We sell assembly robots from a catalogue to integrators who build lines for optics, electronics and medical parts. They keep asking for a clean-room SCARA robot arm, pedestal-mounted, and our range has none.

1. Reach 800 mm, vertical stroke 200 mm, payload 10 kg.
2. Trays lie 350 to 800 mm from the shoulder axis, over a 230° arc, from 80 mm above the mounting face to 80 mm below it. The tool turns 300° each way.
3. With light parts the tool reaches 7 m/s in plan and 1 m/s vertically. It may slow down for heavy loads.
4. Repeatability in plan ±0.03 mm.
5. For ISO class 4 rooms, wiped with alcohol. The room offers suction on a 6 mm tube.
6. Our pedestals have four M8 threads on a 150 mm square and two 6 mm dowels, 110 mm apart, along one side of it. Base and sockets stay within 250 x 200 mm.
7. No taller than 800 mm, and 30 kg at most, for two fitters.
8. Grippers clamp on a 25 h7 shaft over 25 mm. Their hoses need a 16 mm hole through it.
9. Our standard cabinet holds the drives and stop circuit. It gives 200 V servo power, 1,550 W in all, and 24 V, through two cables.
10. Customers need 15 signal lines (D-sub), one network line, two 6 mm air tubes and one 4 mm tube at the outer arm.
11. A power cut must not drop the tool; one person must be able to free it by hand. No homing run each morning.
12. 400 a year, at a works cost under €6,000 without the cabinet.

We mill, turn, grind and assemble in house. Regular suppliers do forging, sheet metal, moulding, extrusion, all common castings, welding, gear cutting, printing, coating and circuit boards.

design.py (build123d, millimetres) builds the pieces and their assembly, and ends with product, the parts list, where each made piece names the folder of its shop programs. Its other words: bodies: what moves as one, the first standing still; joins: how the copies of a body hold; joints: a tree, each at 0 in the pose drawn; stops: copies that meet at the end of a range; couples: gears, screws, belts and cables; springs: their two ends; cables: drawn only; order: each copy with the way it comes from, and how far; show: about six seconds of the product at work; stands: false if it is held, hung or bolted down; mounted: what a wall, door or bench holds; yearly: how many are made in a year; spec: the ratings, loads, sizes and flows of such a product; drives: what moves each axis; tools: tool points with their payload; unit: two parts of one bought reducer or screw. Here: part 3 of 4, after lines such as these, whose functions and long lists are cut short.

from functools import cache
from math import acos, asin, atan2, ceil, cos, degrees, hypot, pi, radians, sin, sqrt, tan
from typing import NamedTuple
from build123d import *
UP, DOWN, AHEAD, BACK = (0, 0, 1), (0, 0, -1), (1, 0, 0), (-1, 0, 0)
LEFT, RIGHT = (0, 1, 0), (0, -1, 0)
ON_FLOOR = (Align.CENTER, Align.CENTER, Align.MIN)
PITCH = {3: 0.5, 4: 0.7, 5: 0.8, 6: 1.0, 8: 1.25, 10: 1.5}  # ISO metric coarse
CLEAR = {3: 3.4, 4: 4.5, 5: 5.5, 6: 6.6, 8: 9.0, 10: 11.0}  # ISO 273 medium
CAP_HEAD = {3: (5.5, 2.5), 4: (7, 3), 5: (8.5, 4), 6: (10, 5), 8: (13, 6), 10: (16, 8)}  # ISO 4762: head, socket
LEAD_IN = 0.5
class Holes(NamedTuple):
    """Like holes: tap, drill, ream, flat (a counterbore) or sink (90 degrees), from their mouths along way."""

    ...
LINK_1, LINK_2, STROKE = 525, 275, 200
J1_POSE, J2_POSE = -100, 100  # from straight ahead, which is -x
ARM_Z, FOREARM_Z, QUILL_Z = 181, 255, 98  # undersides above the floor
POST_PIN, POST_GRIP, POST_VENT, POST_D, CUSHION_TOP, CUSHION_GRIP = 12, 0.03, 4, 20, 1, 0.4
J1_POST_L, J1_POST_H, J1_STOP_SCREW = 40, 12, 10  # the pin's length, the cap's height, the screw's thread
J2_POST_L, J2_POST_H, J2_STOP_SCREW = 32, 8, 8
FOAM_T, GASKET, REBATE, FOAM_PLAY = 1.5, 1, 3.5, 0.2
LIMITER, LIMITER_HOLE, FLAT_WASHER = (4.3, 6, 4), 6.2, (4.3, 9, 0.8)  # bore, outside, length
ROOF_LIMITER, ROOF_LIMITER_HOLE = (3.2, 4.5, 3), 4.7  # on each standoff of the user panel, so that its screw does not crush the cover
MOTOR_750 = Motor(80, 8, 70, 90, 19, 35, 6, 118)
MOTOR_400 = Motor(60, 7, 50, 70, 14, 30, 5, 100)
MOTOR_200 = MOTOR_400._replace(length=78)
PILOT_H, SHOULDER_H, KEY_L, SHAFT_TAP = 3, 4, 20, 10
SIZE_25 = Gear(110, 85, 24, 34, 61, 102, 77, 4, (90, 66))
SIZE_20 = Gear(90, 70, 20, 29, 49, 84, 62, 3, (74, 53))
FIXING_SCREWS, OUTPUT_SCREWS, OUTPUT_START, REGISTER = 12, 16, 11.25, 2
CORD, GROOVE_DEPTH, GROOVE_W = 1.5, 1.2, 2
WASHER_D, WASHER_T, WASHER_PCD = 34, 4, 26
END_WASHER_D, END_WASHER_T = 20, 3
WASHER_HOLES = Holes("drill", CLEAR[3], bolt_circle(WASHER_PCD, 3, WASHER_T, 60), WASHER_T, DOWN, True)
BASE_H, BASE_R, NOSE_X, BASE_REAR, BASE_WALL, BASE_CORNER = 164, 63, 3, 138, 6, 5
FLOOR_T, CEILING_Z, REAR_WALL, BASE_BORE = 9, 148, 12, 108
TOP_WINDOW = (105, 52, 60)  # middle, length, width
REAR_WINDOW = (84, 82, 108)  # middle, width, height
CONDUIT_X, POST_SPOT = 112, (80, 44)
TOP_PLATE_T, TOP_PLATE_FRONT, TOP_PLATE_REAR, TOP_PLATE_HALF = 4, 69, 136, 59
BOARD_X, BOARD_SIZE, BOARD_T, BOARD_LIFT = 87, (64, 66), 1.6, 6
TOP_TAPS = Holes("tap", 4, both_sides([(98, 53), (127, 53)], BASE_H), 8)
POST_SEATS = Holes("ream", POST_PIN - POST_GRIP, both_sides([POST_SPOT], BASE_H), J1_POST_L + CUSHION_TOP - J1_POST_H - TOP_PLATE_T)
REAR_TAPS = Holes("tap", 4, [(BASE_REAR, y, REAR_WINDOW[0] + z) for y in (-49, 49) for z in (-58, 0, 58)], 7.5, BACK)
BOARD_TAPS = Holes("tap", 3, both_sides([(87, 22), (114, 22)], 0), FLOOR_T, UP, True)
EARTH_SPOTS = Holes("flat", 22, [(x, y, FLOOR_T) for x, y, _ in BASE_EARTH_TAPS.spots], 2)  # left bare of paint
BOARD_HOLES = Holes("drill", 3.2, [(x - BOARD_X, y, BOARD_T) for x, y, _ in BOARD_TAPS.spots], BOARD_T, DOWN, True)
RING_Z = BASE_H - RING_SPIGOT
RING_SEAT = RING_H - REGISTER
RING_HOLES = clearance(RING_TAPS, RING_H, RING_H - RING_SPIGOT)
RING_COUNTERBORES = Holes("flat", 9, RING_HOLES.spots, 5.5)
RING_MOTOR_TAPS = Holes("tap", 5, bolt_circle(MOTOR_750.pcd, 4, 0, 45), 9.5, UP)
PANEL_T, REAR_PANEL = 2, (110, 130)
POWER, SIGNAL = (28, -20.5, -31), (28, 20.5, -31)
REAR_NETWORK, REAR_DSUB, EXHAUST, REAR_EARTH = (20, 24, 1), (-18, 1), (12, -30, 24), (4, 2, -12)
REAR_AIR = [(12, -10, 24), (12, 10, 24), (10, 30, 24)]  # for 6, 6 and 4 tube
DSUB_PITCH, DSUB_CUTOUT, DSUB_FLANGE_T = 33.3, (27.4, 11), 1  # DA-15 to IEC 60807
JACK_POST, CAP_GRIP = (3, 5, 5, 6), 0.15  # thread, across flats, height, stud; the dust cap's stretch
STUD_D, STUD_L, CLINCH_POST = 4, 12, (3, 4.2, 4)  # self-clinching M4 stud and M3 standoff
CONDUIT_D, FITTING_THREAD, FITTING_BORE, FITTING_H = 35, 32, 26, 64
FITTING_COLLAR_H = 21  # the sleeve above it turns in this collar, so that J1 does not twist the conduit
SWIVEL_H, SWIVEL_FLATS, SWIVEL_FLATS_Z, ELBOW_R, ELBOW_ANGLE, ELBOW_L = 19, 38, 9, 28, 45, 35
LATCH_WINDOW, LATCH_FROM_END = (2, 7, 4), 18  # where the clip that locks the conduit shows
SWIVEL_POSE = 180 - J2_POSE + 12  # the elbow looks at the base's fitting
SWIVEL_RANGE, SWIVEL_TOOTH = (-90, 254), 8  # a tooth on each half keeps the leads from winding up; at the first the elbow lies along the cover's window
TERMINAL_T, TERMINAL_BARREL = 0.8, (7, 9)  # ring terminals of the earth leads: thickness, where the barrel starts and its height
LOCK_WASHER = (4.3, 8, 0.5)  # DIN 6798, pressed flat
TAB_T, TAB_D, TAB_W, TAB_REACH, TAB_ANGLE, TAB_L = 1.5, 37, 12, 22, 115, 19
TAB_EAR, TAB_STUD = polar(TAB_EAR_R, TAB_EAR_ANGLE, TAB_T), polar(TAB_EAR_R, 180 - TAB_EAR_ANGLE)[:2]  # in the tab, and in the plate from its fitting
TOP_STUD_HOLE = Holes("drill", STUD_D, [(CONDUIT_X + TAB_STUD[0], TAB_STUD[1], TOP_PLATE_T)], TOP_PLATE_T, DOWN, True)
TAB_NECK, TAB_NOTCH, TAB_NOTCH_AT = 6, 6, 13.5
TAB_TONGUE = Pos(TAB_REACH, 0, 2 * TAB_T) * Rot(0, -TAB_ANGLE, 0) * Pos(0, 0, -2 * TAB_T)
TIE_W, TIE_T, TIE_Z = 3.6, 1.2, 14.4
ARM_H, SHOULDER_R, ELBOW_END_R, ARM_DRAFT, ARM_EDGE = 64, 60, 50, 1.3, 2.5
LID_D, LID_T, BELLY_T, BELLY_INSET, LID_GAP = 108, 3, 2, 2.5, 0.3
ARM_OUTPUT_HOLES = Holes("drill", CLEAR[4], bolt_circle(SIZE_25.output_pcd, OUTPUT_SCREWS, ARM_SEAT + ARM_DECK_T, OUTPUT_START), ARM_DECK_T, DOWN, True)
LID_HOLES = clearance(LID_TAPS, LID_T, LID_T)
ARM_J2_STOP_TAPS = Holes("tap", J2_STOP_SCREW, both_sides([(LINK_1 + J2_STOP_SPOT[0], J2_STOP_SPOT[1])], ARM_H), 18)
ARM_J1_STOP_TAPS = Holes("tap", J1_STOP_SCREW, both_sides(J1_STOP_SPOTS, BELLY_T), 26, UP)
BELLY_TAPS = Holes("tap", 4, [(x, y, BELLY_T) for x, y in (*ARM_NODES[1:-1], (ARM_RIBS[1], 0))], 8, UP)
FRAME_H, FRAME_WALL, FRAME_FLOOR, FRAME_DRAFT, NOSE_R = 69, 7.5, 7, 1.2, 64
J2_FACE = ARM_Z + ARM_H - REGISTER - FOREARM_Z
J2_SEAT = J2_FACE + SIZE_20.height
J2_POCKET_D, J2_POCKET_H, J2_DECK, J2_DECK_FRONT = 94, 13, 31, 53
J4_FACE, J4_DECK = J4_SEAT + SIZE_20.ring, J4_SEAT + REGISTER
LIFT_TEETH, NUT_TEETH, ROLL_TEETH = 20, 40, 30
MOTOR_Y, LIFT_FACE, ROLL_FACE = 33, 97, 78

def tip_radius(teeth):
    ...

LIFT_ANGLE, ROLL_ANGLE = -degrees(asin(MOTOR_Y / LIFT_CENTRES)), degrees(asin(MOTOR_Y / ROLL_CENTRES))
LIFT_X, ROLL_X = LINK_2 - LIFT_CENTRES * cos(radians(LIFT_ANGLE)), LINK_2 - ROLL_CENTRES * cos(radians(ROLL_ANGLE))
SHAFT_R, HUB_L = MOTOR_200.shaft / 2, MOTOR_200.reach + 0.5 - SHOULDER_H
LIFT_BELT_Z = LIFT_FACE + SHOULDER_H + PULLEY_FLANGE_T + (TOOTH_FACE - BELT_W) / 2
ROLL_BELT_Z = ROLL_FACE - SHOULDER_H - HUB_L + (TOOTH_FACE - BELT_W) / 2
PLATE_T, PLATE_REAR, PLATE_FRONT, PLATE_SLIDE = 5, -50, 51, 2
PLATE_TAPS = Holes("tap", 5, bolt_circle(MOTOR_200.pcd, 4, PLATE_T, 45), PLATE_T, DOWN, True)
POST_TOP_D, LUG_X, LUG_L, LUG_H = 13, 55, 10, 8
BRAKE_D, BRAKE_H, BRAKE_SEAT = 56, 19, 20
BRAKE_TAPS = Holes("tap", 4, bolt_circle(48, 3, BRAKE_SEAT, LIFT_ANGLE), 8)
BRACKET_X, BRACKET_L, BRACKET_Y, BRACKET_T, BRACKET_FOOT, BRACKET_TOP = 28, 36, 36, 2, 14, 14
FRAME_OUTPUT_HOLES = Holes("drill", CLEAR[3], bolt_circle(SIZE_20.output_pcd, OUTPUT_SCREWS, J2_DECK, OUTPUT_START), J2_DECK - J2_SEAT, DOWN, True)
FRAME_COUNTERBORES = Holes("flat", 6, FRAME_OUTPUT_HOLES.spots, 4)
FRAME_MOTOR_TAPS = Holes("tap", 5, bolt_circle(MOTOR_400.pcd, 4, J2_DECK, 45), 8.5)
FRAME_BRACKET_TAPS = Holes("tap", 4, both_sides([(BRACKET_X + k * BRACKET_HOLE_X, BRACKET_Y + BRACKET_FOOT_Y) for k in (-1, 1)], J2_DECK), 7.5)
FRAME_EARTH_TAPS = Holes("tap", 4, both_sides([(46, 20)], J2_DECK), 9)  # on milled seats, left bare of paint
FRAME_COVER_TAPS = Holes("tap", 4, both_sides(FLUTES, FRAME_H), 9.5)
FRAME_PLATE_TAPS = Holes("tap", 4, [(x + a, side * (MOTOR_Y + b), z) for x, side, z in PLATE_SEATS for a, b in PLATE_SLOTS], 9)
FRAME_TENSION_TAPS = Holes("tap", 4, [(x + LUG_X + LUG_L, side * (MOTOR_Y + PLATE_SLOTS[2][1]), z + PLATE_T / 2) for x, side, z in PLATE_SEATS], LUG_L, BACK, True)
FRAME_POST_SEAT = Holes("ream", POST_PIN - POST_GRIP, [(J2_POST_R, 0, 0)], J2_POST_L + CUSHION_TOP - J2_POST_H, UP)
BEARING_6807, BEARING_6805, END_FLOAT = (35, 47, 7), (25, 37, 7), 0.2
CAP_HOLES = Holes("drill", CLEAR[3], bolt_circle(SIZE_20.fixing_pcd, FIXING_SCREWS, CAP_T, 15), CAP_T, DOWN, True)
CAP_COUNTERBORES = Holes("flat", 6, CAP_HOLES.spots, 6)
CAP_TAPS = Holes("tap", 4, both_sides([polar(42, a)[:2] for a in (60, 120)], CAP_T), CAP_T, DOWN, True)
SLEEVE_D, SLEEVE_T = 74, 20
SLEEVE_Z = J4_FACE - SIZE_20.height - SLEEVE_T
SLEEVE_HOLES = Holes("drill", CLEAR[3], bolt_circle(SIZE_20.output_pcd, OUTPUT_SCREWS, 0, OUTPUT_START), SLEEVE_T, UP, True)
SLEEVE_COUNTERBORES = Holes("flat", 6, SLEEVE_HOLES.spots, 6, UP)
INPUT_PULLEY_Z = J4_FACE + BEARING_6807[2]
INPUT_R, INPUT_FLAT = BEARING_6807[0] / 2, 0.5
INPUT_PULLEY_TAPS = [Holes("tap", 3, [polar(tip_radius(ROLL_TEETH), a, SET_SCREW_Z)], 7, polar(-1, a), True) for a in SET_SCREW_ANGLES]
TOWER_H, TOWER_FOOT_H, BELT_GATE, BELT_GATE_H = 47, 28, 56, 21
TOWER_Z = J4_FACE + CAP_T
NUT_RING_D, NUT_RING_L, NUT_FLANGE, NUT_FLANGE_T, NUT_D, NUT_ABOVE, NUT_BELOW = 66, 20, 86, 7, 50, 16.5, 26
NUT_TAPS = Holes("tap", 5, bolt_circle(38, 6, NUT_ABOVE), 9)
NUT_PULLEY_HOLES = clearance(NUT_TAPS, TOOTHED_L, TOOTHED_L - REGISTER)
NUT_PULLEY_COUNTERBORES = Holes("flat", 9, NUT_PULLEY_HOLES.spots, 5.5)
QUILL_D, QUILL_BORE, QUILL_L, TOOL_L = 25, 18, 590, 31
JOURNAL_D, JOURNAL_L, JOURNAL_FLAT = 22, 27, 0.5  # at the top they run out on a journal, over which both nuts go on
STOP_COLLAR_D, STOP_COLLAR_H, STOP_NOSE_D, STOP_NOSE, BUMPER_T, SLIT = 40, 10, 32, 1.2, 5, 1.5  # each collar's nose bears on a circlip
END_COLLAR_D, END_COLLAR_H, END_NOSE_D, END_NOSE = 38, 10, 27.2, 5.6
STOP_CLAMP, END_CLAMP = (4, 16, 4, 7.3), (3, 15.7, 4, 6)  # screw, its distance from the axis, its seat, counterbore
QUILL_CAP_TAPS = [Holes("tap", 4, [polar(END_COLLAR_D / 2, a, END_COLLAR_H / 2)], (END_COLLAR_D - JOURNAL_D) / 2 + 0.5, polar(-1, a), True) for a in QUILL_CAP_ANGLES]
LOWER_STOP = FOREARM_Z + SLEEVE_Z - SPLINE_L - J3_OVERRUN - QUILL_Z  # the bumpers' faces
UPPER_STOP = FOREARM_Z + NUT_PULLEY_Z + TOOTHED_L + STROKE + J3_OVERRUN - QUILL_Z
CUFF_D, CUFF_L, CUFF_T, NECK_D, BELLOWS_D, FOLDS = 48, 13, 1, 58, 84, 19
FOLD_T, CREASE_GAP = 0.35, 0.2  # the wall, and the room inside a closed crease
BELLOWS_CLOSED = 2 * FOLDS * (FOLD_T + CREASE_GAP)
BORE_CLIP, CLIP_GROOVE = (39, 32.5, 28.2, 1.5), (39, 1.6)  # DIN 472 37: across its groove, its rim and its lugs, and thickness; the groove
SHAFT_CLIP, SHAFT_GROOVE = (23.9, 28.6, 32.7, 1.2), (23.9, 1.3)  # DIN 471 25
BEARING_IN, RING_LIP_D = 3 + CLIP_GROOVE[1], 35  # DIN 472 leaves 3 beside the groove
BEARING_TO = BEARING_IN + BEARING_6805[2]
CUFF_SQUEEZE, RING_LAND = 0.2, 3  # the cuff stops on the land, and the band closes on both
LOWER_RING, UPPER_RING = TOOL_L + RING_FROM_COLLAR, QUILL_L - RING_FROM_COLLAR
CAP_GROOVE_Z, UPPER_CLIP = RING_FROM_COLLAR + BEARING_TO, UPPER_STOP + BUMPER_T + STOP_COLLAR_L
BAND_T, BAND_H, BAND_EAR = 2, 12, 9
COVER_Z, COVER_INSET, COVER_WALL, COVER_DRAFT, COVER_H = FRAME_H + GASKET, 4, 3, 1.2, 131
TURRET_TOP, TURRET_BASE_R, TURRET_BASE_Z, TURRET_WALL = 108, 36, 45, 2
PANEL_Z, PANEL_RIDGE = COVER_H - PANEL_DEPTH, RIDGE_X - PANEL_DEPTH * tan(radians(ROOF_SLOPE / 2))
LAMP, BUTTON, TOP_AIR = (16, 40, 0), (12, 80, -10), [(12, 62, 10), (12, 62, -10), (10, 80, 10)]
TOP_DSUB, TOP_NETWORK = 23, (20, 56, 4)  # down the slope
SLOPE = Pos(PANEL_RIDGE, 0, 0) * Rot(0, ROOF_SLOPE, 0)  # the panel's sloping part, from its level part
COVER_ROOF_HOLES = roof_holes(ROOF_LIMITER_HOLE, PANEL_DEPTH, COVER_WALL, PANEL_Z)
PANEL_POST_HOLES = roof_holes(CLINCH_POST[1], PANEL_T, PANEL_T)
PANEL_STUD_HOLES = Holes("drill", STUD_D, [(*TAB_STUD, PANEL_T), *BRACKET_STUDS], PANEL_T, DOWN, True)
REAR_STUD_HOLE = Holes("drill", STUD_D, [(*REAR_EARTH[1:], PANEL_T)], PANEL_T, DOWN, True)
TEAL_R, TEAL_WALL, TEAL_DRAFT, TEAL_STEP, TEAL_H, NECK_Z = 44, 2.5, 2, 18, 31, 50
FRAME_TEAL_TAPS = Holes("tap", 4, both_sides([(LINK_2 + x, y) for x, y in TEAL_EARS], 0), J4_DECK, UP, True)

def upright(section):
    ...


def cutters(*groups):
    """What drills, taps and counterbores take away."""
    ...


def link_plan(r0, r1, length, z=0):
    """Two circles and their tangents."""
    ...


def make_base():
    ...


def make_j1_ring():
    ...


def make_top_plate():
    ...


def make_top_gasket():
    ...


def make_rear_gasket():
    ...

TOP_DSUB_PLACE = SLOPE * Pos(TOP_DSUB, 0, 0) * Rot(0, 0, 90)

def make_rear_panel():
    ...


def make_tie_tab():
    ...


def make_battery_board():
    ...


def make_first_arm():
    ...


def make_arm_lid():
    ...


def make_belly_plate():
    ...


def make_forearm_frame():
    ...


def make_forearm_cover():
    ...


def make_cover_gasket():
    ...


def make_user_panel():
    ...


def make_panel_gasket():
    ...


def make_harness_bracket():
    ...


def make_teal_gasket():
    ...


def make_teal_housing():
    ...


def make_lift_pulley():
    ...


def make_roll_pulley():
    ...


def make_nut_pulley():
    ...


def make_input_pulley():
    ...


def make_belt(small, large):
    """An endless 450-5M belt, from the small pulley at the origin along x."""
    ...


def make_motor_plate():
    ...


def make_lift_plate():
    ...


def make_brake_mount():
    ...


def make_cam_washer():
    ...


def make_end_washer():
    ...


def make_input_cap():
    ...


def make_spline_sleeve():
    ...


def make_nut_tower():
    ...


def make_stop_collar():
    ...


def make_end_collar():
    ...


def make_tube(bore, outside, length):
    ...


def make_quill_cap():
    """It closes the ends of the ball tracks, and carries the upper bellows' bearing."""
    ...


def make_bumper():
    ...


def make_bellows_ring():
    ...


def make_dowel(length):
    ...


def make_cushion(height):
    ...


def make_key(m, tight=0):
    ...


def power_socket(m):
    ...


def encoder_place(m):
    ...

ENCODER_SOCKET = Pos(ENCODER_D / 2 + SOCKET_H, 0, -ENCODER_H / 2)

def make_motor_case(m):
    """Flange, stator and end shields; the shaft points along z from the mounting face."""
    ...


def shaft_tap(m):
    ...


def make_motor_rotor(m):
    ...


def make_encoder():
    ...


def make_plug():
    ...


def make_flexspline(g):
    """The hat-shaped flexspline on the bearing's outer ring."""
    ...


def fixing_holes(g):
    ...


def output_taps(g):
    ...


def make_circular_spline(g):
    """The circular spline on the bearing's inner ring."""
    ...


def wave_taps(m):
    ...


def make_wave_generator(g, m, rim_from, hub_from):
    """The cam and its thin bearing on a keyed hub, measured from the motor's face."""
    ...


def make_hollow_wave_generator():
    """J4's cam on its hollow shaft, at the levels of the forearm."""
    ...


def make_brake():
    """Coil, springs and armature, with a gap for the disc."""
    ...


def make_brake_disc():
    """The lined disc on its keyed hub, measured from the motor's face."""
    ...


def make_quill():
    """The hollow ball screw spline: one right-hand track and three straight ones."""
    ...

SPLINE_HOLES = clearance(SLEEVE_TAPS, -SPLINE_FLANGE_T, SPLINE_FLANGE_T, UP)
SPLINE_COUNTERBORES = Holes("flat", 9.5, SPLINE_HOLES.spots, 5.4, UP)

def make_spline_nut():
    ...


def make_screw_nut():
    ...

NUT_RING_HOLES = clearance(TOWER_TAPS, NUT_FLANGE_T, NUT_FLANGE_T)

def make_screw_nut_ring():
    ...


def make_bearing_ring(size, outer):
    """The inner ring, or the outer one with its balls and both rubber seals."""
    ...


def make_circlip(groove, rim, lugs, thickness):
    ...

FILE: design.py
def make_bellows(length, fixed_cuff):
    """Round bellows, measured from the face of its ring to the end of its fixed cuff."""
    root, tip, neck, pitch = CUFF_D / 2 + CUFF_T, BELLOWS_D / 2, fixed_cuff / 2 + CUFF_T, (length - 2 * CUFF_L) / FOLDS
    slope, hollow = pitch / 2 / (tip - root), CREASE_GAP / 2
    crest = hollow + FOLD_T * (hypot(1, slope) - slope)
    outer, inner = [(root, RING_LAND)], [(CUFF_D / 2, RING_LAND), (CUFF_D / 2, CUFF_L + crest)]
    for k in range(FOLDS):
        z, end = CUFF_L + k * pitch, root if k < FOLDS - 1 else neck
        outer += [(root, z + hollow), (tip, z + pitch / 2 - crest), (tip, z + pitch / 2 + crest), (end, z + pitch - hollow)]
        inner += [(root - FOLD_T, z + crest), (tip - FOLD_T, z + pitch / 2 - hollow), (tip - FOLD_T, z + pitch / 2 + hollow), (end - FOLD_T, z + pitch - crest)]
    outer += [(neck, length)]
    inner += [(fixed_cuff / 2, length - CUFF_L - crest), (fixed_cuff / 2, length)]
    with BuildPart() as bellows:
        revolve(upright(outer + inner[::-1]), Axis.Z)
    return bellows.part


def band_tap(cuff):
    return Holes("tap", 4, [(cuff / 2 + CUFF_T + BAND_T + BAND_EAR / 2, -1, BAND_H / 2)], 6, RIGHT, True)


def band_screw(cuff):
    return Plane((band_tap(cuff).spots[0][0], 5, BAND_H / 2), z_dir=LEFT).location


def make_band(cuff):
    bore = cuff / 2 + CUFF_T - CUFF_SQUEEZE
    with BuildPart() as band:
        with BuildSketch():
            Circle(bore + BAND_T)
            with Locations((bore, -1)):
                RectangleRounded(2 * (BAND_T + BAND_EAR), 12, 1.5)
            Circle(bore, mode=Mode.SUBTRACT)
            Rectangle(cuff, 2, align=(Align.MIN, Align.CENTER), mode=Mode.SUBTRACT)
        extrude(amount=BAND_H)
        tap = band_tap(cuff)
        add(cutters(tap, Holes("drill", CLEAR[4], [(tap.spots[0][0], 5, BAND_H / 2)], 4, RIGHT, True)), mode=Mode.SUBTRACT)
    return band.part


def hexagon(across_flats, z=0, turn=0):
    with BuildSketch(Plane.XY.offset(z)) as outline:
        RegularPolygon(across_flats / 2, 6, major_radius=False, rotation=turn)
    return outline.sketch


def make_base_fitting():
    """The fixed half of a straight sealed swivel fitting for NW29 conduit, M32 x 1.5."""
    bore, thread = FITTING_BORE / 2, FITTING_THREAD / 2
    with BuildPart() as fitting:
        extrude(hexagon(46, turn=30), amount=10)
        revolve(upright([(0, -10), (thread, -10, LEAD_IN), (thread, 0), (21, 0), (21, FITTING_COLLAR_H, 1), (0, FITTING_COLLAR_H)]), Axis.Z)
        revolve(upright([(0, -10), (bore, -10), (bore, 2.9), *swivel_seat(0.1, FITTING_COLLAR_H), (0, FITTING_COLLAR_H)]), Axis.Z, mode=Mode.SUBTRACT)
    return fitting.part


def make_base_swivel():
    """Its turning half, in which the conduit is latched."""
    bore, seat_r, shoulder = FITTING_BORE / 2, CONDUIT_D / 2 + 0.3, FITTING_COLLAR_H + 0.1
    with BuildPart() as sleeve:
        revolve(upright([(bore, 3), *swivel_seat(0, shoulder), (19, shoulder), (19.5, FITTING_H - 6), (18.7, FITTING_H - 6), (18.7, FITTING_H - 4), (19.7, FITTING_H - 4), (19.7, FITTING_H, LEAD_IN),
                         (seat_r, FITTING_H), (seat_r, FITTING_H - 20), (bore, FITTING_H - 20)]), Axis.Z)
        with PolarLocations(19.6, 4, 45), Locations((0, 0, FITTING_H - LATCH_FROM_END)):
            Box(*LATCH_WINDOW, mode=Mode.SUBTRACT)
    return sleeve.part


def swivel_seat(play, height=SWIVEL_H):
    return [(16 + play, 3 - play), (16 + play, 5 - play), (18 + play, 5 - play), (18 + play, 8 + play), (16 + play, 8 + play), (16 + play, height)]


def swivel_tooth(start, arc, z, height):
    section = upright([(FITTING_BORE / 2, z), (16.2, z), (16.2, z + height), (FITTING_BORE / 2, z + height)])
    return Rot(0, 0, start) * Solid.revolve(section.face(), arc, Axis.Z)


def make_swivel_base():
    bore, thread = FITTING_BORE / 2, FITTING_THREAD / 2
    with BuildPart() as swivel:
        revolve(upright([(bore, -10), (thread, -10, LEAD_IN), (thread, 0), (21.5, 0), (21.5, SWIVEL_H, 1), *swivel_seat(0.1)[::-1], (bore, 2.9)]), Axis.Z)
        with BuildSketch(Plane.XY.offset(SWIVEL_FLATS_Z)):
            Circle(SWIVEL_FLATS)
            RegularPolygon(SWIVEL_FLATS / 2, 6, major_radius=False, mode=Mode.SUBTRACT)
        extrude(amount=SWIVEL_H, mode=Mode.SUBTRACT)
        add(swivel_tooth(SWIVEL_POSE + SWIVEL_RANGE[1] + SWIVEL_TOOTH / 2, SWIVEL_TOOTH, 2.9, 1.5))
    return swivel.part


ELBOW_END = Pos(ELBOW_R, 0, SWIVEL_H + 0.1) * Rot(0, ELBOW_ANGLE, 0) * Pos(-ELBOW_R, 0, 0)


def make_swivel_elbow():
    bore, outside, seat_r = FITTING_BORE / 2, 18, CONDUIT_D / 2 + 0.3
    with BuildPart() as elbow:
        revolve(upright([(bore, 3), *swivel_seat(0), (16, SWIVEL_H + 0.1), (bore, SWIVEL_H + 0.1)]), Axis.Z)
        add(swivel_tooth(SWIVEL_TOOTH / 2, 360 - SWIVEL_TOOTH, 3, 1.5), mode=Mode.SUBTRACT)
        with BuildSketch(Plane.XY.offset(SWIVEL_H + 0.1)):
            Circle(outside)
            Circle(bore, mode=Mode.SUBTRACT)
        revolve(axis=Axis((ELBOW_R, 0, SWIVEL_H + 0.1), LEFT), revolution_arc=ELBOW_ANGLE)
        sleeve = [(bore, 0), (outside, 0), (20, 8), (20, ELBOW_L - 6), (19.2, ELBOW_L - 6), (19.2, ELBOW_L - 4), (20.2, ELBOW_L - 4), (20.2, ELBOW_L, LEAD_IN), (seat_r, ELBOW_L), (seat_r, ELBOW_L - 20), (bore, ELBOW_L - 20)]
        add(ELBOW_END * Solid.revolve(upright(sleeve).face(), 360, Axis.Z))
        with Locations(ELBOW_END * Pos(0, 0, ELBOW_L - LATCH_FROM_END)), PolarLocations(20, 4, 45):
            Box(*LATCH_WINDOW, mode=Mode.SUBTRACT)
    return elbow.part


BULKHEAD_L = 12
NUTS = {32: (36, 4, 1.5), 28: (32, 4, 1), 20: (24, 4, 1), 16: (19, 3, 1), 12: (14, 3, 1), 10: (12, 3, 1)}  # thread: across flats, height, pitch


def make_lock_nut(thread):
    across, height, _ = NUTS[thread]
    with BuildPart() as nut:
        extrude(hexagon(across), amount=-height)
        Hole(thread / 2)
    return nut.part


def make_bulkhead(thread, outside, hollow=None):
    """A panel fitting: its threaded body behind z = 0 and that outline before it."""
    with BuildPart() as fitting:
        revolve(upright([(0, -BULKHEAD_L), (thread / 2, -BULKHEAD_L, LEAD_IN), (thread / 2, 0), *outside, (0, outside[-1][1])]), Axis.Z)
        if hollow:
            add(hollow, mode=Mode.SUBTRACT)
    return fitting.part


def make_receptacle(key_angle, *pin_rings):
    with BuildPart() as socket:
        add(make_bulkhead(28, [(17.5, 0), (17.5, 3), (13, 3), (13, 16, LEAD_IN)], Pos(0, 0, 16) * Solid.make_cylinder(11, 10, Plane((0, 0, 0), z_dir=DOWN))))
        with Locations((0, 0, 6)):
            with PolarLocations(10.5, 1, key_angle):
                Box(2, 2.5, 9, align=ON_FLOOR)
            for r, count, d in pin_rings:
                with PolarLocations(r, count):
                    Cylinder(d / 2, 7, align=ON_FLOOR)
    return socket.part


def make_network_socket():
    return make_bulkhead(20, [(12.5, 0), (12.5, 2.5, 1)], Solid.make_box(8, 12, 12, Plane((-4, -6, -8))))


def make_air_union(thread, tube):
    r = thread / 2 - 0.5
    with BuildPart() as union:
        add(make_bulkhead(thread, [(r, 0), (r, 13.5), (r - 1.5, 13.5), (r - 1.5, 14.5), (r, 14.5), (r, 16, 0.3)]))
        extrude(hexagon(NUTS[thread][0]), amount=4)
        Hole(tube / 2 + 0.05)
    return union.part


def make_button():
    return make_bulkhead(12, [(7.5, 0), (7.5, 9, LEAD_IN), (4.5, 9), (4.5, 13, 1)])


def make_lamp():
    with BuildPart() as lamp:
        add(make_bulkhead(16, [(11, 0), (11, 10), (10, 10), (10, 19)]))
        fillet(lamp.edges().group_by(Axis.Z)[-1], 8)
    return lamp.part


def dsub_shell(grow=0, z=0):
    with BuildSketch(Plane.XY.offset(z)) as shell:
        Trapezoid(25.5, 8, 80)
        fillet(shell.vertices(), 2)
        if grow:
            offset(amount=grow)
    return shell.sketch


def make_dsub():
    with BuildPart() as socket:
        with BuildSketch():
            RectangleRounded(39.2, 12.5, 1)
            with GridLocations(DSUB_PITCH, 0, 2, 1):
                Circle(1.55, mode=Mode.SUBTRACT)
        extrude(amount=DSUB_FLANGE_T)
        extrude(dsub_shell(), amount=7)
        with BuildSketch():
            RectangleRounded(DSUB_CUTOUT[0] - 0.8, DSUB_CUTOUT[1] - 0.8, 2)
        extrude(amount=-BULKHEAD_L)
        with Locations(*[(k * 1.385, 1.4 if k % 2 == 0 else -1.4, 7) for k in range(-7, 8)]):
            Hole(0.5, 4)
    return socket.part


def make_socket_cap():
    with BuildPart() as cap:
        extrude(dsub_shell(0.9, DSUB_FLANGE_T), amount=10)
        fillet(cap.edges().group_by(Axis.Z)[-1], 1)
        extrude(dsub_shell(-CAP_GRIP), amount=10, mode=Mode.SUBTRACT)
    return cap.part


def make_standoff(thread, across, length, stud=0):
    with BuildPart() as standoff:
        extrude(hexagon(across), amount=length)
        if stud:
            Cylinder(thread / 2, stud, align=(Align.CENTER, Align.CENTER, Align.MAX))
        with Locations((0, 0, length)):
            Hole(thread / 2, length - bool(stud))
    return standoff.part


def make_terminal():
    start, height = TERMINAL_BARREL
    with BuildPart() as terminal:
        with BuildSketch():
            with Locations((start / 2 - 0.5, 0)):
                SlotOverall(start + 7, 8)
            Circle(2.15, mode=Mode.SUBTRACT)
        extrude(amount=TERMINAL_T)
        with Locations((start, 0)):
            Cylinder(2.2, height, align=ON_FLOOR)
    return terminal.part


def make_stud():
    with BuildPart() as stud:
        Cylinder(STUD_D / 2, STUD_L, align=ON_FLOOR)
        chamfer(stud.edges().group_by(Axis.Z)[-1], 0.48)
    return stud.part


def make_nut(d):
    """ISO 4032."""
    across, height = {3: (5.5, 2.4), 4: (7, 3.2)}[d]
    with BuildPart() as nut:
        extrude(hexagon(across), amount=height)
        Hole(d / 2)
    return nut.part


def make_cable_tie():
    """Drawn tight round the leads and the neck of the tab."""
    back = (TAB_TONGUE * Pos((TIE_Z - TAB_TONGUE.position.Z) / sin(radians(TAB_ANGLE)), 0, 0)).position.X
    leads, neck = FITTING_BORE / 2, TAB_NECK / sqrt(2)
    with BuildPart() as tie:
        with BuildSketch(Plane.XY.offset(TIE_Z)):
            add(link_plan(leads + TIE_T, neck + TIE_T, back - TAB_NECK / 2))
            with Locations((0, leads + 2.5)):
                Rectangle(6, 4)
            add(link_plan(leads, neck, back - TAB_NECK / 2), mode=Mode.SUBTRACT)
        extrude(amount=TIE_W)
    return tie.part


def make_o_ring(bore):
    with BuildPart() as ring:
        Torus((bore + CORD) / 2, CORD / 2)
    return ring.part


@cache
def make_screw(standard, d, length):
    """ISO 4762 cap, ISO 7380 button, ISO 10642 countersunk or ISO 4026 set screw."""
    r, (head, socket) = d / 2, CAP_HEAD[d]
    top, section = {
        4762: (d, [(r, 0), (head / 2, 0), (head / 2, d, 0.1 * d)]),
        7380: (0.55 * d, [(r, 0), (0.95 * d, 0), (0.95 * d, 0.1 * d), (0.75 * d, 0.36 * d), (0.42 * d, 0.55 * d)]),
        10642: (0, [(r, -0.62 * d), (1.12 * d, 0)]),
        4026: (0, [(r, 0)]),
    }[standard]
    with BuildPart() as screw:
        revolve(upright([(0, -length), (r, -length, 0.12 * d), *section, (0, top)]), Axis.Z)
        extrude(hexagon(socket if standard == 4762 else socket - 0.5 - 0.5 * (standard == 4026), top), amount=-0.45 * d, mode=Mode.SUBTRACT)
    return screw.part


# ---- Where everything stands

FLIP = Rot(180, 0, 0)
ARM = Pos(0, 0, ARM_Z) * Rot(0, 0, 180 + J1_POSE)
FOREARM = ARM * Pos(LINK_1, 0, FOREARM_Z - ARM_Z) * Rot(0, 0, J2_POSE)
RING = Pos(0, 0, RING_Z)
J1_GEAR = Pos(0, 0, RING_Z + RING_SEAT)
J1_OUTPUT = J1_GEAR * Rot(0, 0, 180 + J1_POSE)
TOP_PLATE = Pos(0, 0, BASE_H)

BASE_FITTING = TOP_PLATE * Pos(CONDUIT_X, 0, TOP_PLATE_T)
REAR = Pos(BASE_REAR, 0, REAR_WINDOW[0]) * Plane.YZ.location
BOARD = Pos(BOARD_X, 0, FLOOR_T + BOARD_LIFT)
LID = ARM * Pos(0, 0, ARM_H - LID_T)
J2_GEAR = ARM * Pos(LINK_1, 0, ARM_H - REGISTER)
J2_OUTPUT = FOREARM * Pos(0, 0, J2_FACE)
J2_MOTOR = FOREARM * Pos(0, 0, J2_DECK) * FLIP
J3_MOTOR = FOREARM * Pos(LIFT_X, MOTOR_Y, LIFT_FACE)
J3_CASE, J3_ROTOR = J3_MOTOR * Rot(0, 0, 180), J3_MOTOR * Rot(0, 0, 180 + LIFT_ANGLE)
MOUNT = J3_MOTOR * Pos(0, 0, PLATE_T)
J4_MOTOR = FOREARM * Pos(ROLL_X, -MOTOR_Y, ROLL_FACE) * FLIP
J4_CASE, J4_ROTOR = J4_MOTOR * Rot(0, 0, 180), J4_MOTOR * Rot(0, 0, 180 - ROLL_ANGLE)
WRIST = FOREARM * Pos(LINK_2, 0, 0)
J4_INPUT = WRIST * Rot(0, 0, ROLL_ANGLE)
CAP = J4_INPUT * Pos(0, 0, J4_FACE)
J4_GEAR, J4_OUTPUT = CAP * Rot(0, 0, 15) * FLIP, WRIST * Pos(0, 0, J4_FACE) * FLIP
SLEEVE = WRIST * Pos(0, 0, SLEEVE_Z)
INPUT_PULLEY = J4_INPUT * Pos(0, 0, INPUT_PULLEY_Z)
TOWER = J4_INPUT * Pos(0, 0, TOWER_Z)
NUT_RING = TOWER * Pos(0, 0, TOWER_H)
NUT = WRIST * Pos(0, 0, TOWER_Z + TOWER_H) * Rot(0, 0, LIFT_ANGLE)
NUT_PULLEY = NUT * Pos(0, 0, NUT_ABOVE - REGISTER)
QUILL = WRIST * Pos(0, 0, QUILL_Z - FOREARM_Z)
STOP_COLLARS = [QUILL * Pos(0, 0, LOWER_STOP - BUMPER_T) * FLIP, QUILL * Pos(0, 0, UPPER_STOP + BUMPER_T)]
END_COLLAR, QUILL_CAP = QUILL * Pos(0, 0, TOOL_L) * Rot(0, 0, 150), QUILL * Pos(0, 0, QUILL_L) * FLIP
BELLOWS_RINGS = [QUILL * Pos(0, 0, LOWER_RING), QUILL * Pos(0, 0, UPPER_RING) * FLIP]
TURRET_CUFF = FOREARM_Z + COVER_Z + TURRET_TOP - CUFF_L - QUILL_Z
TEAL = WRIST * Pos(0, 0, -GASKET)
NECK_CUFF = FOREARM_Z - GASKET - NECK_Z + CUFF_L - QUILL_Z
BANDS = [QUILL * Pos(0, 0, z + (CUFF_L - BAND_H) / 2) for z in (LOWER_RING, TURRET_CUFF, UPPER_RING - CUFF_L)]
NECK_BAND = QUILL * Pos(0, 0, NECK_CUFF - (CUFF_L + BAND_H) / 2)
BRACKETS = [FOREARM * Pos(BRACKET_X, side * BRACKET_Y, J2_DECK) * Rot(0, 0, 90 - 90 * side) for side in (1, -1)]
COVER = FOREARM * Pos(0, 0, COVER_Z)
PANEL = COVER * Pos(0, 0, PANEL_Z)
SWIVEL = PANEL * Pos(0, 0, PANEL_T)
ELBOW = SWIVEL * Rot(0, 0, SWIVEL_POSE)


def on_panel(panel, fitting):
    return panel * Pos(fitting[1], fitting[2], PANEL_T)


def seats(place, holes, lift=0):
    """Where the screws of those holes bear, lift before their mouths."""
    return [place * Plane(Vector(spot) - Vector(holes.way) * lift, z_dir=-Vector(holes.way)).location for spot in holes.spots]


def screws(standard, d, length, *places):
    return [place * make_screw(standard, d, length) for group in places for place in group]


AIR_UNIONS = [on_panel(REAR, f) for f in (*REAR_AIR[:2], EXHAUST)] + [on_panel(PANEL, f) for f in TOP_AIR[:2]]
SMALL_UNIONS = [on_panel(REAR, REAR_AIR[2]), on_panel(PANEL, TOP_AIR[2])]
USER_SOCKETS = [place * Pos(0, 0, PANEL_T) for place in (REAR * Pos(*REAR_DSUB), PANEL * TOP_DSUB_PLACE)]
JACK_POSTS = [place * Pos(k * DSUB_PITCH / 2, 0, 0) * Rot(0, 0, 30) for place in USER_SOCKETS for k in (-1, 1)]
STUDS = [place * Pos(spot) * FLIP for place, holes in ((REAR, REAR_STUD_HOLE), (TOP_PLATE, TOP_STUD_HOLE), (PANEL, PANEL_STUD_HOLES)) for spot in holes.spots]
TIE_TABS = [place * Rot(0, 180, 0) for place in (TOP_PLATE * Pos(CONDUIT_X, 0, 0), PANEL)]
LIMITERS = [*seats(FOREARM, FRAME_COVER_TAPS), *seats(FOREARM, FRAME_TEAL_TAPS)]
NETWORK_SOCKETS = [on_panel(REAR, REAR_NETWORK), on_panel(PANEL * SLOPE, TOP_NETWORK)]
BEHIND = Pos(0, 0, -PANEL_T)
MOTORS = [(RING, MOTOR_750), (J2_MOTOR, MOTOR_400), (J3_CASE, MOTOR_200), (J4_CASE, MOTOR_200)]
POWER_PLUGS = [place * power_socket(m) for place, m in MOTORS]
ENCODER_PLUGS = [place * encoder_place(m) * ENCODER_SOCKET for place, m in MOTORS]
CAM_WASHERS = [RING * Pos(0, 0, MOTOR_750.reach), J2_MOTOR * Pos(0, 0, MOTOR_400.reach)]
END_WASHERS = [rotor * Pos(0, 0, SHOULDER_H + HUB_L) for rotor in (J3_ROTOR, J4_ROTOR)]
PLATE_CORNERS = seats(J3_MOTOR, PLATE_TAPS._replace(way=UP), PLATE_T + MOTOR_200.plate)
J1_POSTS, J2_POST = seats(Location(), POST_SEATS, TOP_PLATE_T), seats(FOREARM, FRAME_POST_SEAT)[0]
EARTH_POINTS = [*[Pos(x, y, FLOOR_T - EARTH_SPOTS.depth) * Rot(0, 0, turn) for (x, y, _), turn in zip(EARTH_SPOTS.spots, (60, -60))],
                *[FOREARM * Pos(spot) * Rot(0, 0, turn) for spot, turn in zip(FRAME_EARTH_TAPS.spots, (90, -90))],
                STUDS[0] * Pos(0, 0, PANEL_T) * Rot(0, 0, 90), *[place * Pos(TAB_EAR) for place in TIE_TABS]]
TERMINALS = [place * Pos(0, 0, LOCK_WASHER[2]) for place in EARTH_POINTS]
ON_TERMINALS = [place * Pos(0, 0, TERMINAL_T) for place in TERMINALS]


def clamp_screw(clamp, height):
    return Plane((clamp[1], clamp[2], height / 2), z_dir=LEFT).location


if __name__ == "__main__":
    encoder, plug, key_5 = make_encoder(), make_plug(), make_key(MOTOR_200)
    case_200, rotor_200 = make_motor_case(MOTOR_200), make_motor_rotor(MOTOR_200)
    flexspline_20, circular_spline_20 = make_flexspline(SIZE_20), make_circular_spline(SIZE_20)
    assembly = Compound(children=[
        Location() * make_base(),  # Base-1
        RING * make_j1_ring(),  # J1 ring-1
        *screws(4762, 5, 16, seats(RING, RING_HOLES, -RING_COUNTERBORES.depth)),  # Ring screw
        RING * make_motor_case(MOTOR_750),  # J1 motor-1
        RING * make_motor_rotor(MOTOR_750),  # J1 rotor-1
        RING * encoder_place(MOTOR_750) * encoder,  # J1 encoder-1
        RING * make_key(MOTOR_750),  # J1 key-1
        RING * Pos(0, 0, GROOVE_DEPTH / 2) * make_o_ring(MOTOR_750.pilot),  # J1 motor seal-1
        *screws(4762, 5, 16, seats(RING, RING_MOTOR_TAPS, MOTOR_750.plate)),  # J1 motor screw
        RING * make_wave_generator(SIZE_25, MOTOR_750, RING_SEAT + SIZE_25.height - 12, RING_SEAT + 1),  # J1 wave generator-1
        J1_GEAR * make_flexspline(SIZE_25),  # J1 flexspline-1
        J1_OUTPUT * make_circular_spline(SIZE_25),  # J1 circular spline-1
        J1_GEAR * Pos(0, 0, GROOVE_DEPTH / 2) * make_o_ring(SIZE_25.seals[0]),  # J1 flexspline seal-1
        J1_GEAR * Pos(0, 0, SIZE_25.height - GROOVE_DEPTH / 2) * make_o_ring(SIZE_25.seals[1]),  # J1 output seal-1
        *screws(4762, 4, 30, seats(J1_GEAR, fixing_holes(SIZE_25))),  # J1 reducer screw
        *[place * make_cam_washer() for place in CAM_WASHERS],  # Cam washer
        *screws(4762, 3, 10, *[seats(place, WASHER_HOLES) for place in CAM_WASHERS]),  # Wave generator screw
        *screws(4762, 4, 12, [place * Pos(0, 0, WASHER_T) for place in CAM_WASHERS], [place * Pos(0, 0, END_WASHER_T) for place in END_WASHERS]),  # Shaft screw
        *[place * plug for place in POWER_PLUGS],  # Power plug
        *[place * plug for place in ENCODER_PLUGS],  # Encoder plug
        *[Pos(x, y, FLOOR_T) * make_standoff(3, 5.5, BOARD_LIFT, 6) for x, y, _ in BOARD_TAPS.spots],  # Board standoff
        BOARD * make_battery_board(),  # Battery board-1
        *screws(4762, 3, 6, seats(BOARD, BOARD_HOLES)),  # Board screw
        *[place * make_terminal() for place in TERMINALS],  # Earth terminal
        *[place * make_tube(*LOCK_WASHER) for place in EARTH_POINTS],  # Earth washer
        *screws(4762, 4, 8, ON_TERMINALS[:4]),  # Earth screw
        *[place * make_stud() for place in STUDS],  # Stud
        *[place * make_nut(4) for place in (*ON_TERMINALS[4:], *[stud * Pos(0, 0, PANEL_T + BRACKET_T) for stud in STUDS[3:]])],  # Stud nut
        REAR * Pos(0, 0, -GASKET) * make_rear_gasket(),  # Rear gasket-1
        REAR * make_rear_panel(),  # Rear panel-1
        *screws(7380, 4, 8, seats(Location(), REAR_TAPS, PANEL_T)),  # Rear panel screw
        on_panel(REAR, POWER) * make_receptacle(90, (8.2, 14, 1.6), (4.4, 8, 1.6), (0, 1, 1.6)),  # Power receptacle-1
        on_panel(REAR, SIGNAL) * make_receptacle(135, (7.5, 16, 1), (4.2, 10, 1)),  # Signal receptacle-1
        *[on_panel(REAR, f) * BEHIND * make_lock_nut(28) for f in (POWER, SIGNAL)],  # Receptacle nut
        *[place * make_network_socket() for place in NETWORK_SOCKETS],  # Network socket
        *[place * BEHIND * make_lock_nut(20) for place in NETWORK_SOCKETS],  # Network nut
        *[place * make_air_union(12, 6) for place in AIR_UNIONS],  # Air union
        *[place * make_air_union(10, 4) for place in SMALL_UNIONS],  # Small union
        *[place * BEHIND * make_lock_nut(10) for place in SMALL_UNIONS],  # Small union nut
        *[place * BEHIND * make_lock_nut(12) for place in (*AIR_UNIONS, on_panel(PANEL, BUTTON))],  # Panel nut
        *[place * make_dsub() for place in USER_SOCKETS],  # User socket
        USER_SOCKETS[1] * make_socket_cap(),  # Socket cap-1
        *[place * Pos(0, 0, DSUB_FLANGE_T) * make_standoff(*JACK_POST) for place in JACK_POSTS],  # Jack post
        *[place * BEHIND * FLIP * make_nut(3) for place in JACK_POSTS],  # Jack nut
        Pos(TOP_WINDOW[0], 0, BASE_H - GASKET) * make_top_gasket(),  # Top gasket-1
        TOP_PLATE * make_top_plate(),  # Top plate-1
        *screws(7380, 4, 10, seats(Location(), TOP_TAPS, TOP_PLATE_T)),  # Top plate screw
        BASE_FITTING * make_base_fitting(),  # Base fitting-1
        BASE_FITTING * make_base_swivel(),  # Base swivel-1
        *[place * make_tie_tab() for place in TIE_TABS],  # Tie tab
        *[place * make_cable_tie() for place in TIE_TABS],  # Cable tie
        *[place * Pos(0, 0, TAB_T) * FLIP * Rot(0, 0, 30) * make_lock_nut(32) for place in TIE_TABS],  # Fitting nut
        *[place * Pos(0, 0, J1_POST_H - CUSHION_TOP) * make_dowel(J1_POST_L) for place in J1_POSTS],  # Stop post
        *[place * make_cushion(J1_POST_H) for place in J1_POSTS],  # Stop cushion
        ARM * make_first_arm(),  # First arm-1
        *screws(4762, 4, 16, seats(ARM, ARM_OUTPUT_HOLES)),  # J1 output screw
        LID * make_arm_lid(),  # Arm lid-1
        *screws(10642, 3, 8, seats(LID, LID_HOLES)),  # Lid screw
        ARM * make_belly_plate(),  # Belly plate-1
        *screws(7380, 4, 8, seats(ARM, BELLY_TAPS, BELLY_T)),  # Belly screw
        *screws(4762, J1_STOP_SCREW, 25, seats(ARM, ARM_J1_STOP_TAPS, BELLY_T)[:2]),  # J1 stop screw
        *screws(4762, J2_STOP_SCREW, 16, seats(ARM, ARM_J2_STOP_TAPS)),  # J2 stop screw
        J2_GEAR * flexspline_20,  # J2 flexspline-1
        J2_OUTPUT * circular_spline_20,  # J2 circular spline-1
        *[place * Pos(0, 0, GROOVE_DEPTH / 2) * make_o_ring(SIZE_20.seals[0]) for place in (J2_GEAR, J4_GEAR)],  # Flexspline seal
        *[place * Pos(0, 0, SIZE_20.height - GROOVE_DEPTH / 2) * make_o_ring(SIZE_20.seals[1]) for place in (J2_OUTPUT, J4_OUTPUT)],  # Output seal
        *screws(4762, 3, 25, seats(J2_GEAR, fixing_holes(SIZE_20))),  # J2 reducer screw
        FOREARM * make_forearm_frame(),  # Forearm frame-1
        J2_POST * Pos(0, 0, J2_POST_H - CUSHION_TOP) * make_dowel(J2_POST_L),  # J2 stop post-1
        J2_POST * make_cushion(J2_POST_H),  # J2 stop cushion-1
        *screws(4762, 3, 16, seats(FOREARM, FRAME_OUTPUT_HOLES, -FRAME_COUNTERBORES.depth)),  # J2 output screw
        J2_MOTOR * make_motor_case(MOTOR_400),  # J2 motor-1
        J2_MOTOR * make_motor_rotor(MOTOR_400),  # J2 rotor-1
        J2_MOTOR * encoder_place(MOTOR_400) * encoder,  # J2 encoder-1
        J2_MOTOR * Pos(0, 0, GROOVE_DEPTH / 2) * make_o_ring(MOTOR_400.pilot),  # J2 motor seal-1
        *[place * key_5 for place in (J2_MOTOR, J3_ROTOR, J4_ROTOR)],  # Key
        J2_MOTOR * make_wave_generator(SIZE_20, MOTOR_400, J2_DECK - J2_SEAT + 1, 0),  # J2 wave generator-1
        *screws(4762, 5, 14, seats(FOREARM, FRAME_MOTOR_TAPS, MOTOR_400.plate)),  # J2 motor screw
        J4_GEAR * flexspline_20,  # J4 flexspline-1
        J4_OUTPUT * circular_spline_20,  # J4 circular spline-1
        J4_INPUT * make_hollow_wave_generator(),  # J4 wave generator-1
        *[place * make_bearing_ring(BEARING_6807, False) for place in (CAP, SLEEVE * Pos(0, 0, SLEEVE_T - BEARING_6807[2]))],  # Input bearing inner
        *[place * make_bearing_ring(BEARING_6807, True) for place in (CAP, SLEEVE * Pos(0, 0, SLEEVE_T - BEARING_6807[2]))],  # Input bearing outer
        CAP * make_input_cap(),  # Input cap-1
        *screws(4762, 3, 30, seats(CAP, CAP_HOLES, -CAP_COUNTERBORES.depth)),  # J4 reducer screw
        SLEEVE * make_spline_sleeve(),  # Spline sleeve-1
        *screws(4762, 3, 20, seats(SLEEVE, SLEEVE_HOLES, -SLEEVE_COUNTERBORES.depth)),  # J4 output screw
        SLEEVE * make_spline_nut(),  # Spline nut-1
        *screws(4762, 5, 10, seats(SLEEVE, SPLINE_HOLES, -SPLINE_COUNTERBORES.depth)),  # Spline nut screw
        INPUT_PULLEY * make_input_pulley(),  # Input pulley-1
        *screws(4026, 3, 4, *[seats(INPUT_PULLEY, taps, INPUT_R - INPUT_FLAT + 4 - tip_radius(ROLL_TEETH)) for taps in INPUT_PULLEY_TAPS]),  # Set screw
        FOREARM * Pos(ROLL_X, -MOTOR_Y, ROLL_BELT_Z) * Rot(0, 0, ROLL_ANGLE) * make_belt(ROLL_TEETH, ROLL_TEETH),  # Roll belt-1
        J4_CASE * case_200,  # J4 motor-1
        J4_ROTOR * rotor_200,  # J4 rotor-1
        J4_CASE * encoder_place(MOTOR_200) * encoder,  # J4 encoder-1
        J4_ROTOR * Pos(0, 0, SHOULDER_H) * make_roll_pulley(),  # Roll pulley-1
        J4_MOTOR * make_motor_plate(),  # Motor plate-1
        J3_MOTOR * make_lift_plate(),  # Lift plate-1
        *screws(4762, 5, 12, PLATE_CORNERS[3:], seats(J4_MOTOR, PLATE_TAPS._replace(way=UP), PLATE_T + MOTOR_200.plate)),  # Belt motor screw
        *[place * make_tube(*FLAT_WASHER) for place in seats(FOREARM, FRAME_PLATE_TAPS, PLATE_T)],  # Plate washer
        *screws(4762, 4, 12, seats(FOREARM, FRAME_PLATE_TAPS, PLATE_T + FLAT_WASHER[2])),  # Plate screw
        *screws(4762, 4, 16, seats(FOREARM, FRAME_TENSION_TAPS, 16 - (LUG_X + LUG_L - PLATE_FRONT))),  # Tension screw
        *[place * make_end_washer() for place in END_WASHERS],  # End washer
        TOWER * make_nut_tower(),  # Nut tower-1
        *screws(4762, 4, 35, seats(CAP, CAP_TAPS, TOWER_FOOT_H)),  # Tower screw
        NUT_RING * make_screw_nut_ring(),  # Screw nut ring-1
        NUT * make_screw_nut(),  # Screw nut-1
        *screws(4762, 5, 16, seats(NUT_RING, NUT_RING_HOLES)),  # Nut ring screw
        NUT_PULLEY * make_nut_pulley(),  # Nut pulley-1
        *screws(4762, 5, 14, seats(NUT_PULLEY, NUT_PULLEY_HOLES, -NUT_PULLEY_COUNTERBORES.depth)),  # Nut pulley screw
        FOREARM * Pos(LIFT_X, MOTOR_Y, LIFT_BELT_Z) * Rot(0, 0, LIFT_ANGLE) * make_belt(LIFT_TEETH, NUT_TEETH),  # Lift belt-1
        J3_CASE * case_200,  # J3 motor-1
        J3_ROTOR * rotor_200,  # J3 rotor-1
        J3_CASE * encoder_place(MOTOR_200) * encoder,  # J3 encoder-1
        J3_ROTOR * Pos(0, 0, SHOULDER_H) * make_lift_pulley(),  # Lift pulley-1
        MOUNT * make_brake_mount(),  # Brake mount-1
        *screws(4762, 5, 20, PLATE_CORNERS[:3]),  # Mount screw
        MOUNT * Pos(0, 0, BRAKE_SEAT) * make_brake(),  # Brake-1
        J3_ROTOR * make_brake_disc(),  # Brake disc-1
        *screws(4762, 4, 25, seats(MOUNT, BRAKE_TAPS, BRAKE_H)),  # Brake screw
        QUILL * make_quill(),  # Quill-1
        *[place * make_stop_collar() for place in STOP_COLLARS],  # Stop collar
        *screws(4762, 4, 12, [place * clamp_screw(STOP_CLAMP, STOP_COLLAR_H) for place in STOP_COLLARS]),  # Stop collar screw
        *[QUILL * Pos(0, 0, z) * make_bumper() for z in (LOWER_STOP - BUMPER_T, UPPER_STOP)],  # Bumper
        END_COLLAR * make_end_collar(),  # End collar-1
        END_COLLAR * clamp_screw(END_CLAMP, END_COLLAR_H) * make_screw(4762, 3, 10),  # End collar screw-1
        QUILL_CAP * make_quill_cap(),  # Quill cap-1
        *screws(4026, 4, 8, *[seats(QUILL_CAP, taps, JOURNAL_D / 2 - JOURNAL_FLAT + 8 - END_COLLAR_D / 2) for taps in QUILL_CAP_TAPS]),  # Quill cap screw
        *[place * make_bellows_ring() for place in BELLOWS_RINGS],  # Bellows ring
        *[place * Pos(0, 0, BEARING_IN) * make_bearing_ring(BEARING_6805, False) for place in BELLOWS_RINGS],  # Bellows bearing inner
        *[place * Pos(0, 0, BEARING_IN) * make_bearing_ring(BEARING_6805, True) for place in BELLOWS_RINGS],  # Bellows bearing outer
        *[place * Pos(0, 0, BEARING_IN - BORE_CLIP[3]) * make_circlip(*BORE_CLIP) for place in BELLOWS_RINGS],  # Bore circlip
        *[place * make_circlip(*SHAFT_CLIP) for place in (*[ring * Pos(0, 0, BEARING_TO) for ring in BELLOWS_RINGS], QUILL * Pos(0, 0, UPPER_CLIP))],  # Shaft circlip
        BELLOWS_RINGS[0] * make_bellows(NECK_CUFF - LOWER_RING, NECK_D),  # Lower bellows-1
        BELLOWS_RINGS[1] * make_bellows(UPPER_RING - TURRET_CUFF, CUFF_D),  # Upper bellows-1
        *[place * make_band(CUFF_D) for place in BANDS],  # Cuff band
        NECK_BAND * make_band(NECK_D),  # Neck band-1
        *screws(4762, 4, 12, [place * band_screw(CUFF_D) for place in BANDS], [NECK_BAND * band_screw(NECK_D)]),  # Band screw
        WRIST * Pos(0, 0, -FOAM_T) * make_teal_gasket(),  # Teal gasket-1
        TEAL * make_teal_housing(),  # Teal housing-1
        *[place * make_tube(*LIMITER) for place in LIMITERS],  # Limiter
        *[place * Pos(0, 0, LIMITER[2]) * make_tube(*FLAT_WASHER) for place in LIMITERS],  # Flat washer
        *screws(4762, 4, 10, seats(FOREARM, FRAME_TEAL_TAPS, LIMITER[2] + FLAT_WASHER[2])),  # Teal housing screw
        *[place * make_harness_bracket() for place in BRACKETS],  # Harness bracket
        *screws(4762, 4, 8, seats(FOREARM, FRAME_BRACKET_TAPS, BRACKET_T)),  # Bracket screw
        FOREARM * Pos(0, 0, FRAME_H) * make_cover_gasket(),  # Cover gasket-1
        COVER * make_forearm_cover(),  # Forearm cover-1
        *screws(4762, 4, 12, seats(FOREARM, FRAME_COVER_TAPS, LIMITER[2] + FLAT_WASHER[2])),  # Cover screw
        PANEL * make_user_panel(),  # User panel-1
        *[place * make_tube(*CLINCH_POST) for holes in PANEL_POST_HOLES for place in seats(PANEL, holes, -PANEL_T)],  # Panel standoff
        PANEL * make_panel_gasket(),  # Panel gasket-1
        *[place * make_tube(*ROOF_LIMITER) for holes in COVER_ROOF_HOLES for place in seats(COVER, holes, -COVER_WALL)],  # Roof limiter
        *screws(7380, 3, 6, *[seats(COVER, holes) for holes in COVER_ROOF_HOLES]),  # Roof screw
        on_panel(PANEL, BUTTON) * make_button(),  # Brake button-1
        on_panel(PANEL, LAMP) * make_lamp(),  # Lamp-1
        on_panel(PANEL, LAMP) * BEHIND * make_lock_nut(16),  # Lamp nut-1
        SWIVEL * make_swivel_base(),  # Swivel base-1
        ELBOW * make_swivel_elbow(),  # Swivel elbow-1
    ])


# ---- The product

PIECES, COPIES = {}, {}


def made(name, material, finish, count=1, **more):
    PIECES[name], COPIES[name] = {"folder": name.lower().replace(" ", "_"), "material": material, "finish": finish, **more}, count


def bought(name, what, count=1, **more):
    PIECES[name], COPIES[name] = {"bought": what, **more}, count


def every(*names):
    return [f"{name}-{k + 1}" for name in names for k in range(COPIES[name])]


def some(name, *numbers):
    return [f"{name}-{k}" for k in numbers]


def thread(d, pitch, start, end, male=False):
    return {"male": male, "d": d, "pitch": pitch, "from": list(start), "to": list(end)}


def tapped(holes):
    return [thread(holes.d, PITCH[holes.d], spot, Vector(spot) + Vector(holes.way) * holes.depth) for spot in holes.spots]


def panel_thread(d, length=BULKHEAD_L):
    return [thread(d, NUTS[d][2], (0, 0, 0), (0, 0, -length), True)]


WHITE, ALUMINIUM, STEEL, DARK = "#f2f2f0 paint", "aluminium", "steel", "blackened steel"
made("Base", "aluminium A356", WHITE)
made("First arm", "aluminium A356", WHITE)
made("Forearm frame", "aluminium A356", WHITE)
made("Forearm cover", "ABS", "#f4f4f2 plastic")
made("Teal housing", "ABS", "#1fa3ad plastic")
made("J1 ring", "aluminium 6061-T6", "chrome")
made("Input cap", "aluminium 6061-T6", ALUMINIUM)
made("Nut tower", "aluminium 6061-T6", ALUMINIUM)
made("Spline sleeve", "steel C45", DARK)
for pulley_name in ("Lift pulley", "Roll pulley", "Nut pulley", "Input pulley"):
    made(pulley_name, "aluminium 6061-T6", ALUMINIUM)
made("Bellows ring", "aluminium 6061-T6", ALUMINIUM, 2)
made("Stop collar", "steel C45", "nickel", 2)
made("End collar", "steel C45", "chrome")
made("Quill cap", "steel C45", "chrome")
made("Cam washer", "mild steel S235", "zinc steel", 2)
made("End washer", "mild steel S235", "zinc steel", 2)
made("Motor plate", "mild steel S235", "zinc steel")
made("Lift plate", "mild steel S235", "zinc steel")
made("Brake mount", "aluminium 6061-T6", ALUMINIUM)
made("Harness bracket", "steel DC01", "zinc steel", 2)
made("Tie tab", "steel DC01", "zinc steel", 2)
made("Rear panel", "steel DC01", WHITE)
made("User panel", "steel DC01", "#e4e4e2 paint")
made("Top plate", "aluminium 5052-H32", WHITE)
made("Arm lid", "aluminium 5052-H32", WHITE)
made("Belly plate", "aluminium 5052-H32", WHITE)
for gasket_name in ("Rear gasket", "Top gasket", "Cover gasket", "Teal gasket", "Panel gasket"):
    made(gasket_name, "foam", "#9a9a9a rubber")
made("Bumper", "rubber NBR", "#c8861e rubber", 2)
made("Battery board", "FR4", "green")

for axis, m, watts, grams in (("J1", MOTOR_750, 750, 2400), ("J2", MOTOR_400, 400, 1250), ("J3", MOTOR_200, 200, 850), ("J4", MOTOR_200, 200, 850)):
    lip = " and shaft oil seal" if axis in ("J1", "J2") else ""  # their faces close the reducers' grease rooms
    unit = f"AC servo motor {watts} W 200 V, {m.flange} flange, 6000 rpm, with absolute encoder{lip} ({axis})"
    bought(f"{axis} motor", unit, finish="#26282b paint", material=ALUMINIUM, grams=0.75 * grams - 50)
    bought(f"{axis} rotor", unit, finish=STEEL, material=STEEL, grams=0.25 * grams, threads=tapped(shaft_tap(m)))
    bought(f"{axis} encoder", unit, finish="black plastic", material="PBT-GF30", grams=50)

for axis, g, m, unit, grams in (("J1", SIZE_25, MOTOR_750, "strain wave reducer, size 25, 80:1, with crossed roller bearing", (620, 480, 210)),
                                ("J2", SIZE_20, MOTOR_400, "strain wave reducer, size 20, 50:1, with crossed roller bearing", (390, 290, 130)),
                                ("J4", SIZE_20, None, "hollow shaft strain wave reducer, size 20, 50:1, with crossed roller bearing", (390, 290, 290))):
    bought(f"{axis} flexspline", unit, finish="chrome", material=STEEL, grams=grams[0])
    bought(f"{axis} circular spline", unit, finish=STEEL, material=STEEL, grams=grams[1], threads=tapped(output_taps(g)))
    bought(f"{axis} wave generator", unit, finish=STEEL, material=STEEL, grams=grams[2], threads=tapped(wave_taps(m)) if m else [])
BALL_SCREW = "ball screw spline 25 x 25, 590 long, with rotary screw nut and flanged spline nut"
bought("Quill", BALL_SCREW, finish="chrome", material=STEEL, grams=1030)
bought("Spline nut", BALL_SCREW, finish=STEEL, material=STEEL, grams=480)
bought("Screw nut", BALL_SCREW, finish=STEEL, material=STEEL, grams=440, threads=tapped(NUT_TAPS))
bought("Screw nut ring", BALL_SCREW, finish=STEEL, material=STEEL, grams=410)
BRAKE = "spring-applied brake 24 V 7 W, 1.3 N m"
bought("Brake", BRAKE, finish=DARK, material=STEEL, grams=270)
bought("Brake disc", BRAKE, finish=STEEL, material=STEEL, grams=35)
for belt_name in ("Lift belt", "Roll belt"):
    bought(belt_name, "timing belt HTD 450-5M-10, glass cord", finish="black rubber", material="rubber CR", grams=16)
for half in ("inner", "outer"):
    bought(f"Input bearing {half}", "ball bearing 6807-2RS, 35 x 47 x 7", 2, finish=STEEL, material=STEEL, grams=14)
    bought(f"Bellows bearing {half}", "ball bearing 6805-2RS, 25 x 37 x 7, contact seals", 2, finish=STEEL, material=STEEL, grams=11)
bought("Bore circlip", "circlip DIN 472 37 x 1.5", 2, finish=DARK, material="spring steel", grams=4, flexible=True)
bought("Shaft circlip", "circlip DIN 471 25 x 1.2", 3, finish=DARK, material="spring steel", grams=2)
BELLOWS = f"round polyurethane bellows, {CUFF_D} x {BELLOWS_D}, {FOLDS} folds of {FOLD_T} wall that close to {BELLOWS_CLOSED:.0f}"
bought("Upper bellows", f"{BELLOWS}, cuffs {CUFF_D}", finish="#dcdcdc rubber", material="TPU", grams=66)
bought("Lower bellows", f"{BELLOWS}, cuffs {CUFF_D} and {NECK_D}", finish="#707070 rubber", material="TPU", grams=62)
bought("Cuff band", "bolt clamp band 50 x 12, stainless", 3, finish="chrome", material="stainless steel 304", grams=38, threads=tapped(band_tap(CUFF_D)))
bought("Neck band", "bolt clamp band 60 x 12, stainless", finish="chrome", material="stainless steel 304", grams=44, threads=tapped(band_tap(NECK_D)))
bought("J1 key", "parallel key DIN 6885 A 6 x 6 x 20", finish=STEEL, material=STEEL, grams=5)
bought("Key", "parallel key DIN 6885 A 5 x 5 x 20", 3, finish=STEEL, material=STEEL, grams=4)
